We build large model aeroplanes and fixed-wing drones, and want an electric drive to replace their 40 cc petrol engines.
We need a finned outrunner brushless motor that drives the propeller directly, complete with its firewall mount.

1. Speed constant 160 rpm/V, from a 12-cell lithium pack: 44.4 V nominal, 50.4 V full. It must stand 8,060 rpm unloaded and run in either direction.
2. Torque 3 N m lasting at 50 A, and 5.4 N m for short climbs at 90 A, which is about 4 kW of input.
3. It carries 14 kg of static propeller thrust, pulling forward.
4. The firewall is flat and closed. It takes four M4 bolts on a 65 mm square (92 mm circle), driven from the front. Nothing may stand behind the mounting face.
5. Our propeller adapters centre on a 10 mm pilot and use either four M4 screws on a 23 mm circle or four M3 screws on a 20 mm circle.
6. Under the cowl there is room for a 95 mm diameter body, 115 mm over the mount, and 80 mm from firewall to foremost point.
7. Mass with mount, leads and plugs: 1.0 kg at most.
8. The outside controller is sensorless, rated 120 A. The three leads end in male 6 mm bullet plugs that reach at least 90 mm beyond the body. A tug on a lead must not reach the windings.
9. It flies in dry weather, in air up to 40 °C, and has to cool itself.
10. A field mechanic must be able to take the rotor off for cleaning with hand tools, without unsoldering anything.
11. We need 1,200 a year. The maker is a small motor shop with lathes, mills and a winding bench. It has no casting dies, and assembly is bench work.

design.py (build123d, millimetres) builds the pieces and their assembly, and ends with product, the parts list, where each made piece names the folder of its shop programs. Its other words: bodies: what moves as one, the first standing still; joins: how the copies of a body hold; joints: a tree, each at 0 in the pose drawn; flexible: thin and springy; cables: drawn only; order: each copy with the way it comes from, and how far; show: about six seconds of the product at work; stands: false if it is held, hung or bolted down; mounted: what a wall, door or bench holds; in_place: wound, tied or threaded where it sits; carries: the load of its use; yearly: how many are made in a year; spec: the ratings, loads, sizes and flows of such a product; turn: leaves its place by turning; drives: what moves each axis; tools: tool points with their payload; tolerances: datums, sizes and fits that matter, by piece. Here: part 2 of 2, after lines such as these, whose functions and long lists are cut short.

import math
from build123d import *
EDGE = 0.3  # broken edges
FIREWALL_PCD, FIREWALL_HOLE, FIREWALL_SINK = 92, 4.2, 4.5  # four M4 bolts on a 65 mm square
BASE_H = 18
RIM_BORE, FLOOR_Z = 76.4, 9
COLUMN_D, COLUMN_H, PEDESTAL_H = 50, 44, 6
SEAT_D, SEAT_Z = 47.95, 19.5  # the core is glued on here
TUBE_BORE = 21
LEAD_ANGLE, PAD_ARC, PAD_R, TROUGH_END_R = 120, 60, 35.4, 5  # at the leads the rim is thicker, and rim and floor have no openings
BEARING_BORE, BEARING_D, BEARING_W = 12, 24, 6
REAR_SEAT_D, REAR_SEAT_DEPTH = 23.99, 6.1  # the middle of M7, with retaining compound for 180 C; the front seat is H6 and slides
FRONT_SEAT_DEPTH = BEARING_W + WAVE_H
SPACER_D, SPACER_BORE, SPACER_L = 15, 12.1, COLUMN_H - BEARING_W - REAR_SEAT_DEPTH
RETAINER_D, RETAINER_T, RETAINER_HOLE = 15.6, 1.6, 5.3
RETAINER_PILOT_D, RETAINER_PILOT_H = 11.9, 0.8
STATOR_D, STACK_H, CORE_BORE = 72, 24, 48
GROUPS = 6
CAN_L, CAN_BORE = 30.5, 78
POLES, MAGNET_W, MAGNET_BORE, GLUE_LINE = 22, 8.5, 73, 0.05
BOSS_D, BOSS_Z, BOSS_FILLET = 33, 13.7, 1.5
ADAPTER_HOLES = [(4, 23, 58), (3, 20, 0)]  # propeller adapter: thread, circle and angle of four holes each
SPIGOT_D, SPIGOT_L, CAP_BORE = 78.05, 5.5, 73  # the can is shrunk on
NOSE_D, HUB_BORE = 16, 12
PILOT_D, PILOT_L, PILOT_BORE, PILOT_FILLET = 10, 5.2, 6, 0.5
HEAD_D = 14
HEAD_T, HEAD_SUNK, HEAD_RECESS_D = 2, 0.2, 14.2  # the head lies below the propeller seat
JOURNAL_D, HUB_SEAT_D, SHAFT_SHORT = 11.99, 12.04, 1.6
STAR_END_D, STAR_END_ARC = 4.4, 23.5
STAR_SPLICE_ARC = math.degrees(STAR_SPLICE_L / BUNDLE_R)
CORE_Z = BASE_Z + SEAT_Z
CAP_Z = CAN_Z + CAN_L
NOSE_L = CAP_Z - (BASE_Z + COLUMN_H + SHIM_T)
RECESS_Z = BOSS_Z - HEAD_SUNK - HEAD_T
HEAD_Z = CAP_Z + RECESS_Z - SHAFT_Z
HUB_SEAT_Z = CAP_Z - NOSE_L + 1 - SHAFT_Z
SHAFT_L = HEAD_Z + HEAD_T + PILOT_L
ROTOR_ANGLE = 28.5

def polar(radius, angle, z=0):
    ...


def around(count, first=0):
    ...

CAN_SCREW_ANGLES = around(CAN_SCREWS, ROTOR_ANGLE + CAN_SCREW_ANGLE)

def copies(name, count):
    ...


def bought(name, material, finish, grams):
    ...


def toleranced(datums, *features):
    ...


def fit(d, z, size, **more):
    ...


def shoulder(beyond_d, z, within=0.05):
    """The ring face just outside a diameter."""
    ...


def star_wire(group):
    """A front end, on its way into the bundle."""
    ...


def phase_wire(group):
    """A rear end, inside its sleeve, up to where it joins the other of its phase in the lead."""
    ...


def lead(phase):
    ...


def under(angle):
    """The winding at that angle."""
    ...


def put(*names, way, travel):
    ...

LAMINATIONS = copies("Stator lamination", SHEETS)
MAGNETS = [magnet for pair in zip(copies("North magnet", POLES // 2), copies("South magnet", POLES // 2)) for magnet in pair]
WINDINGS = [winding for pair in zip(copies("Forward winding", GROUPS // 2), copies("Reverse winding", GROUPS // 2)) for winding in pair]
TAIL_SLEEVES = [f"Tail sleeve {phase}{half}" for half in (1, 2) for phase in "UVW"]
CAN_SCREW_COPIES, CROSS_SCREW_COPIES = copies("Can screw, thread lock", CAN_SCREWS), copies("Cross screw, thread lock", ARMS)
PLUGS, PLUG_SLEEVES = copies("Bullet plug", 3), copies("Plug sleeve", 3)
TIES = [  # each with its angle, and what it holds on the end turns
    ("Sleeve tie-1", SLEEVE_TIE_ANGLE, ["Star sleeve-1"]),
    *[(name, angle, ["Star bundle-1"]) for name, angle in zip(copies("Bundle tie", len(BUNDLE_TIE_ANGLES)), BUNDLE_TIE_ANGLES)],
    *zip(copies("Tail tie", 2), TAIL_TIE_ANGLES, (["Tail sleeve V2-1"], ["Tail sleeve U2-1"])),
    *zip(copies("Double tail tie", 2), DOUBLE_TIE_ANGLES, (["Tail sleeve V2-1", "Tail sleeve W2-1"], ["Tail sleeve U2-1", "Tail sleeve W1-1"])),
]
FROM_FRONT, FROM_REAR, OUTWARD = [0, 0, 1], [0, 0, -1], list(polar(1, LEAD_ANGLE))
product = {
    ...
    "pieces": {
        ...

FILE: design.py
        "Lead potting": bought("epoxy resin for potting, class H", "epoxy resin", "black plastic", 0.3),
        "Bullet plug": bought("bullet plug 6 mm, gilded, 120 A", "brass", "gold", 2.6),
        "Plug sleeve": bought("heat-shrink sleeve 8, adhesive-lined", "polyolefin", "black plastic", 0.15),
    },
    "bodies": {
        "stator": ["Cross mount-1", "Base-1"],
        "rotor": ["Rotor cap-1", "Rotor can-1", "Shaft-1", *MAGNETS, *CAN_SCREW_COPIES, "Balancing putty-1", "Rear balancing putty-1", "Shim-1", "Bearing spacer-1",
                  *copies("Bearing inner ring", 2), "Retainer-1", "End screw, thread lock-1"],
    },
    "joins": [
        *[[a, b, "glue"] for a, b in zip(LAMINATIONS, LAMINATIONS[1:])],  # by their own bonding varnish, in one bake
        *[[sheet, "Base-1", "glue"] for sheet in LAMINATIONS],
        ["Slot insulation-1", LAMINATIONS[0], "glue"], ["Slot insulation-1", LAMINATIONS[-1], "glue"],  # fused onto every sheet
        *[[winding, "Slot insulation-1", "glue"] for winding in WINDINGS],  # wound tight on the teeth and set in varnish
        ["Stator pin-1", "Base-1", "glue"],
        *[["Lacing cord-1", laced, "tie"] for laced in ("Star bundle-1", "Forward winding-3", "Reverse winding-3")],
        *[[name, laced, "tie"] for name, angle, held in TIES for laced in (under(angle), *held)],
        ["Star splice-1", "Star bundle-1", "solder"],  # all strands stripped and tinned, and the ferrule filled with Sn96.5Ag3.5
        ["Star sleeve-1", "Star splice-1", "press"],  # shrunk on
        *[[f"{sleeve}-1", "Lead potting-1", "glue"] for sleeve in TAIL_SLEEVES],  # the resin is cast on the strands too, and takes a pull on the leads
        ["Grommet-1", "Lead potting-1", "glue"],
        *[[sleeve, plug, "glue"] for sleeve, plug in zip(PLUG_SLEEVES, PLUGS)],
        ["Bearing outer ring-1", "Base-1", "press"], ["Bearing outer ring-1", "Base-1", "glue"],  # the compound holds it when the base is hot
        ["Shaft-1", "Rotor cap-1", "press"],
        ["Rotor can-1", "Rotor cap-1", "press"], ["Rotor can-1", "Rotor cap-1", "glue"],  # a bonded shrink fit, which the screws lock
        *[[magnet, "Rotor can-1", "glue"] for magnet in MAGNETS],
        ["Balancing putty-1", "Rotor cap-1", "glue"], ["Rear balancing putty-1", "Rotor can-1", "glue"],
    ],
    "joints": [{"name": "rotor", "type": "hinge", "on": "stator", "moves": "rotor", "at": [0, 0, CORE_Z + STACK_H / 2], "axis": [0, 0, 1]}],
    "drives": [{"joint": "rotor", "by": ["Forward winding-1", "Rotor can-1"], "rated": 3, "peak": 5.4, "speed": 7100 * 6}],
    "tools": [{"on": "Rotor cap-1", "at": [0, 0, CAP_Z + BOSS_Z], "payload_kg": 14}],  # the propeller's static thrust, given as a weight
    # Supply: one rail, 44.4 V (50.4 V full) from a 12-cell pack, through an outside sensorless controller of 120 A, which also cuts the drive.
    # Its three phases, 50 A lasting and 90 A at peak, come in by plugs that are soldered on the stripped ends of the leads. A lead is the fourteen
    # enamelled strands (2.75 mm2) of two opposite windings, in class H glass sleeving of 2.5 x 0.45. The windings' front ends all meet in the
    # soldered star splice. The motor has no brake, encoder, sensor or board.
    "cables": [
        *[lead(phase) for phase in range(3)],
        *[phase_wire(group) for group in range(GROUPS)],
        *[star_wire(group) for group in range(GROUPS)],
    ],
    "order": [
        {"group": "wound stator", "steps": [
            {"put": LAMINATIONS[:1]},  # onto the keyed mandrel
            *[put(sheet, way=FROM_FRONT, travel=5) for sheet in LAMINATIONS[1:]],
            {"put": ["Slot insulation-1"], "in_place": "poured"},  # sprayed as powder and baked
            *[{"put": [winding], "in_place": "wound"} for winding in WINDINGS],
            {"put": ["Star bundle-1"], "in_place": "wound"},  # gathered and laid round the end turns
            {"put": ["Star splice-1"], "turn": {"at": [0, 0, 0], "axis": [0, 0, 1], "angle": -STAR_SPLICE_ARC - 1}, "from": FROM_FRONT, "travel": 10},
            {"put": ["Star sleeve-1"], "turn": {"at": [0, 0, 0], "axis": [0, 0, 1], "angle": -STAR_END_ARC - 1}, "from": FROM_FRONT, "travel": 10},
            {"put": ["Lacing cord-1"], "in_place": "tied"},
            *[{"put": [f"{sleeve}-1"], "in_place": "threaded"} for sleeve in TAIL_SLEEVES],  # and each pair of tails into its lead's sleeving
            *[{"put": [name], "in_place": "tied"} for name, _, _ in TIES],  # then the stator is dipped in varnish and baked
            {"put": ["Lead potting-1"], "in_place": "poured"},
            put("Grommet-1", way=OUTWARD, travel=15),
        ]},
        {"group": "bell", "steps": [
            {"put": ["Rotor cap-1"]},
            put("Shaft-1", way=FROM_FRONT, travel=70),
            put("Rotor can-1", way=FROM_REAR, travel=50),  # warmed by 80 K
            *[put(screw, way=polar(1, a), travel=8) for screw, a in zip(CAN_SCREW_COPIES, CAN_SCREW_ANGLES)],
            # Each magnet is laid outward onto its glue, between two lips; a comb holds the rear ends apart until the glue has cured
            *[{"put": [magnet], "path": [list(polar(-3, a)), [0, 0, -45]]} for magnet, a in zip(MAGNETS, around(POLES, ROTOR_ANGLE))],
            put("Balancing putty-1", "Rear balancing putty-1", way=FROM_REAR, travel=60),
            put("Shim-1", way=FROM_REAR, travel=50),  # a dab of grease keeps it on the shaft
        ]},
        {"put": ["Base-1"]},
        put("Stator pin-1", way=FROM_FRONT, travel=25),
        put("@wound stator", way=FROM_FRONT, travel=40),  # the pin clocks it, and the grommet drops into the rim's notch
        {"put": ["Lead clamp-1"], "path": [[0, 0, 1], list(polar(15, LEAD_ANGLE))]},
        put(*copies("Clamp screw, thread lock", 2), way=FROM_FRONT, travel=45),
        put("Bearing outer ring-1", "Bearing inner ring-1", way=FROM_REAR, travel=10),
        put("Bearing spacer-1", way=FROM_FRONT, travel=50),
        put("Wave washer-1", way=FROM_FRONT, travel=20),
        put("Bearing outer ring-2", "Bearing inner ring-2", way=FROM_FRONT, travel=20),
        put("@bell", way=FROM_FRONT, travel=55),
        put("Retainer-1", way=FROM_REAR, travel=6),
        put("End screw, thread lock-1", way=FROM_REAR, travel=15),
        put("Cross mount-1", way=FROM_REAR, travel=10),
        put(*CROSS_SCREW_COPIES, way=FROM_REAR, travel=15),
        put(*PLUGS, way=OUTWARD, travel=20),  # soldered on, while their sleeves wait on the leads
        put(*PLUG_SLEEVES, way=[-v for v in OUTWARD], travel=20),
    ],
    "stands": False, "mounted": ["Cross mount-1"],
    "carries": [{"on": ["Rotor cap-1"], "newtons": 140, "way": [0, 0, 1]}],
    "tolerances": {
        "Base": toleranced([(COLUMN_D / 2 - 1, 0), (REAR_SEAT_D / 2, REAR_SEAT_DEPTH / 2)],
                           fit(REAR_SEAT_D, REAR_SEAT_DEPTH / 2, "JS6", ra=0.8), fit(BEARING_D, COLUMN_H - BEARING_W / 2, "H6", position=0.03, ra=0.8),
                           fit(SEAT_D, SEAT_Z + STACK_H / 2, "h8", position=0.03),
                           shoulder(TUBE_BORE, REAR_SEAT_DEPTH), shoulder(TUBE_BORE, COLUMN_H - FRONT_SEAT_DEPTH), shoulder(RIM_BORE, BASE_H)),
        "Shaft": toleranced([(JOURNAL_D / 2, HUB_SEAT_Z / 2), (HEAD_D / 2 - 0.6, HEAD_Z)],
                            fit(JOURNAL_D, HUB_SEAT_Z / 2, "h5", ra=0.4), fit(HUB_SEAT_D, (HUB_SEAT_Z + HEAD_Z) / 2, "h5", position=0.02, ra=0.4),
                            fit(HEAD_D, HEAD_Z + HEAD_T / 2, "h9", position=0.05), shoulder(PILOT_D + 2 * PILOT_FILLET, HEAD_Z + HEAD_T),
                            fit(PILOT_D, SHAFT_L - PILOT_L / 2, "h8", position=0.05), shoulder(PILOT_BORE, 0, 0.1)),
        # The propeller seat is the first datum, and the hub's bore stands square to it: it runs true within 0.025 at its rim
        "Rotor cap": toleranced([(BOSS_D / 2 - 1, BOSS_Z), (HUB_BORE / 2, 0)],
                                fit(HUB_BORE, 0, "H6", position=0.012, ra=0.8), {**shoulder(BOSS_D - 4, BOSS_Z, 0.02), "ra": 0.8},
                                fit(HEAD_RECESS_D, RECESS_Z + HEAD_T / 2, "H10", position=0.05), shoulder(HUB_BORE, RECESS_Z), shoulder(HUB_BORE, -NOSE_L),
                                fit(SPIGOT_D, -1, "h6", position=0.03), shoulder(SPIGOT_D, 0)),
        "Rotor can": toleranced([(CAN_BORE / 2 + 1, CAN_L), (CAN_BORE / 2, CAN_L / 2)], fit(CAN_BORE, CAN_L / 2, "H7"), shoulder(CAN_BORE, 0)),
        "Bearing spacer": toleranced([(SPACER_BORE / 2 + 0.7, 0), (SPACER_BORE / 2, SPACER_L / 2)], fit(SPACER_BORE, SPACER_L / 2, "H10"), shoulder(SPACER_BORE, SPACER_L)),
        "Retainer": toleranced([(RETAINER_D / 2 - 0.7, 0), (RETAINER_PILOT_D / 2, EDGE)], fit(RETAINER_PILOT_D, EDGE, "js11")),
    },
    "spec": {"grams": 845, "volts": 44.4, "watts": 4000, "rpm": 8060, "loads": [{"joint": "rotor", "newton_metres": 5.4}],
             "mates": [["Cross mount-1", f"PCD {FIREWALL_PCD}"], *[["Rotor cap-1", f"PCD {circle}"] for _, circle, _ in ADAPTER_HOLES]]},
    "show": [{"move": {"rotor": 90}, "seconds": 1.5}, {"move": {"rotor": 1440}, "seconds": 4.5, "steady": True}],
}
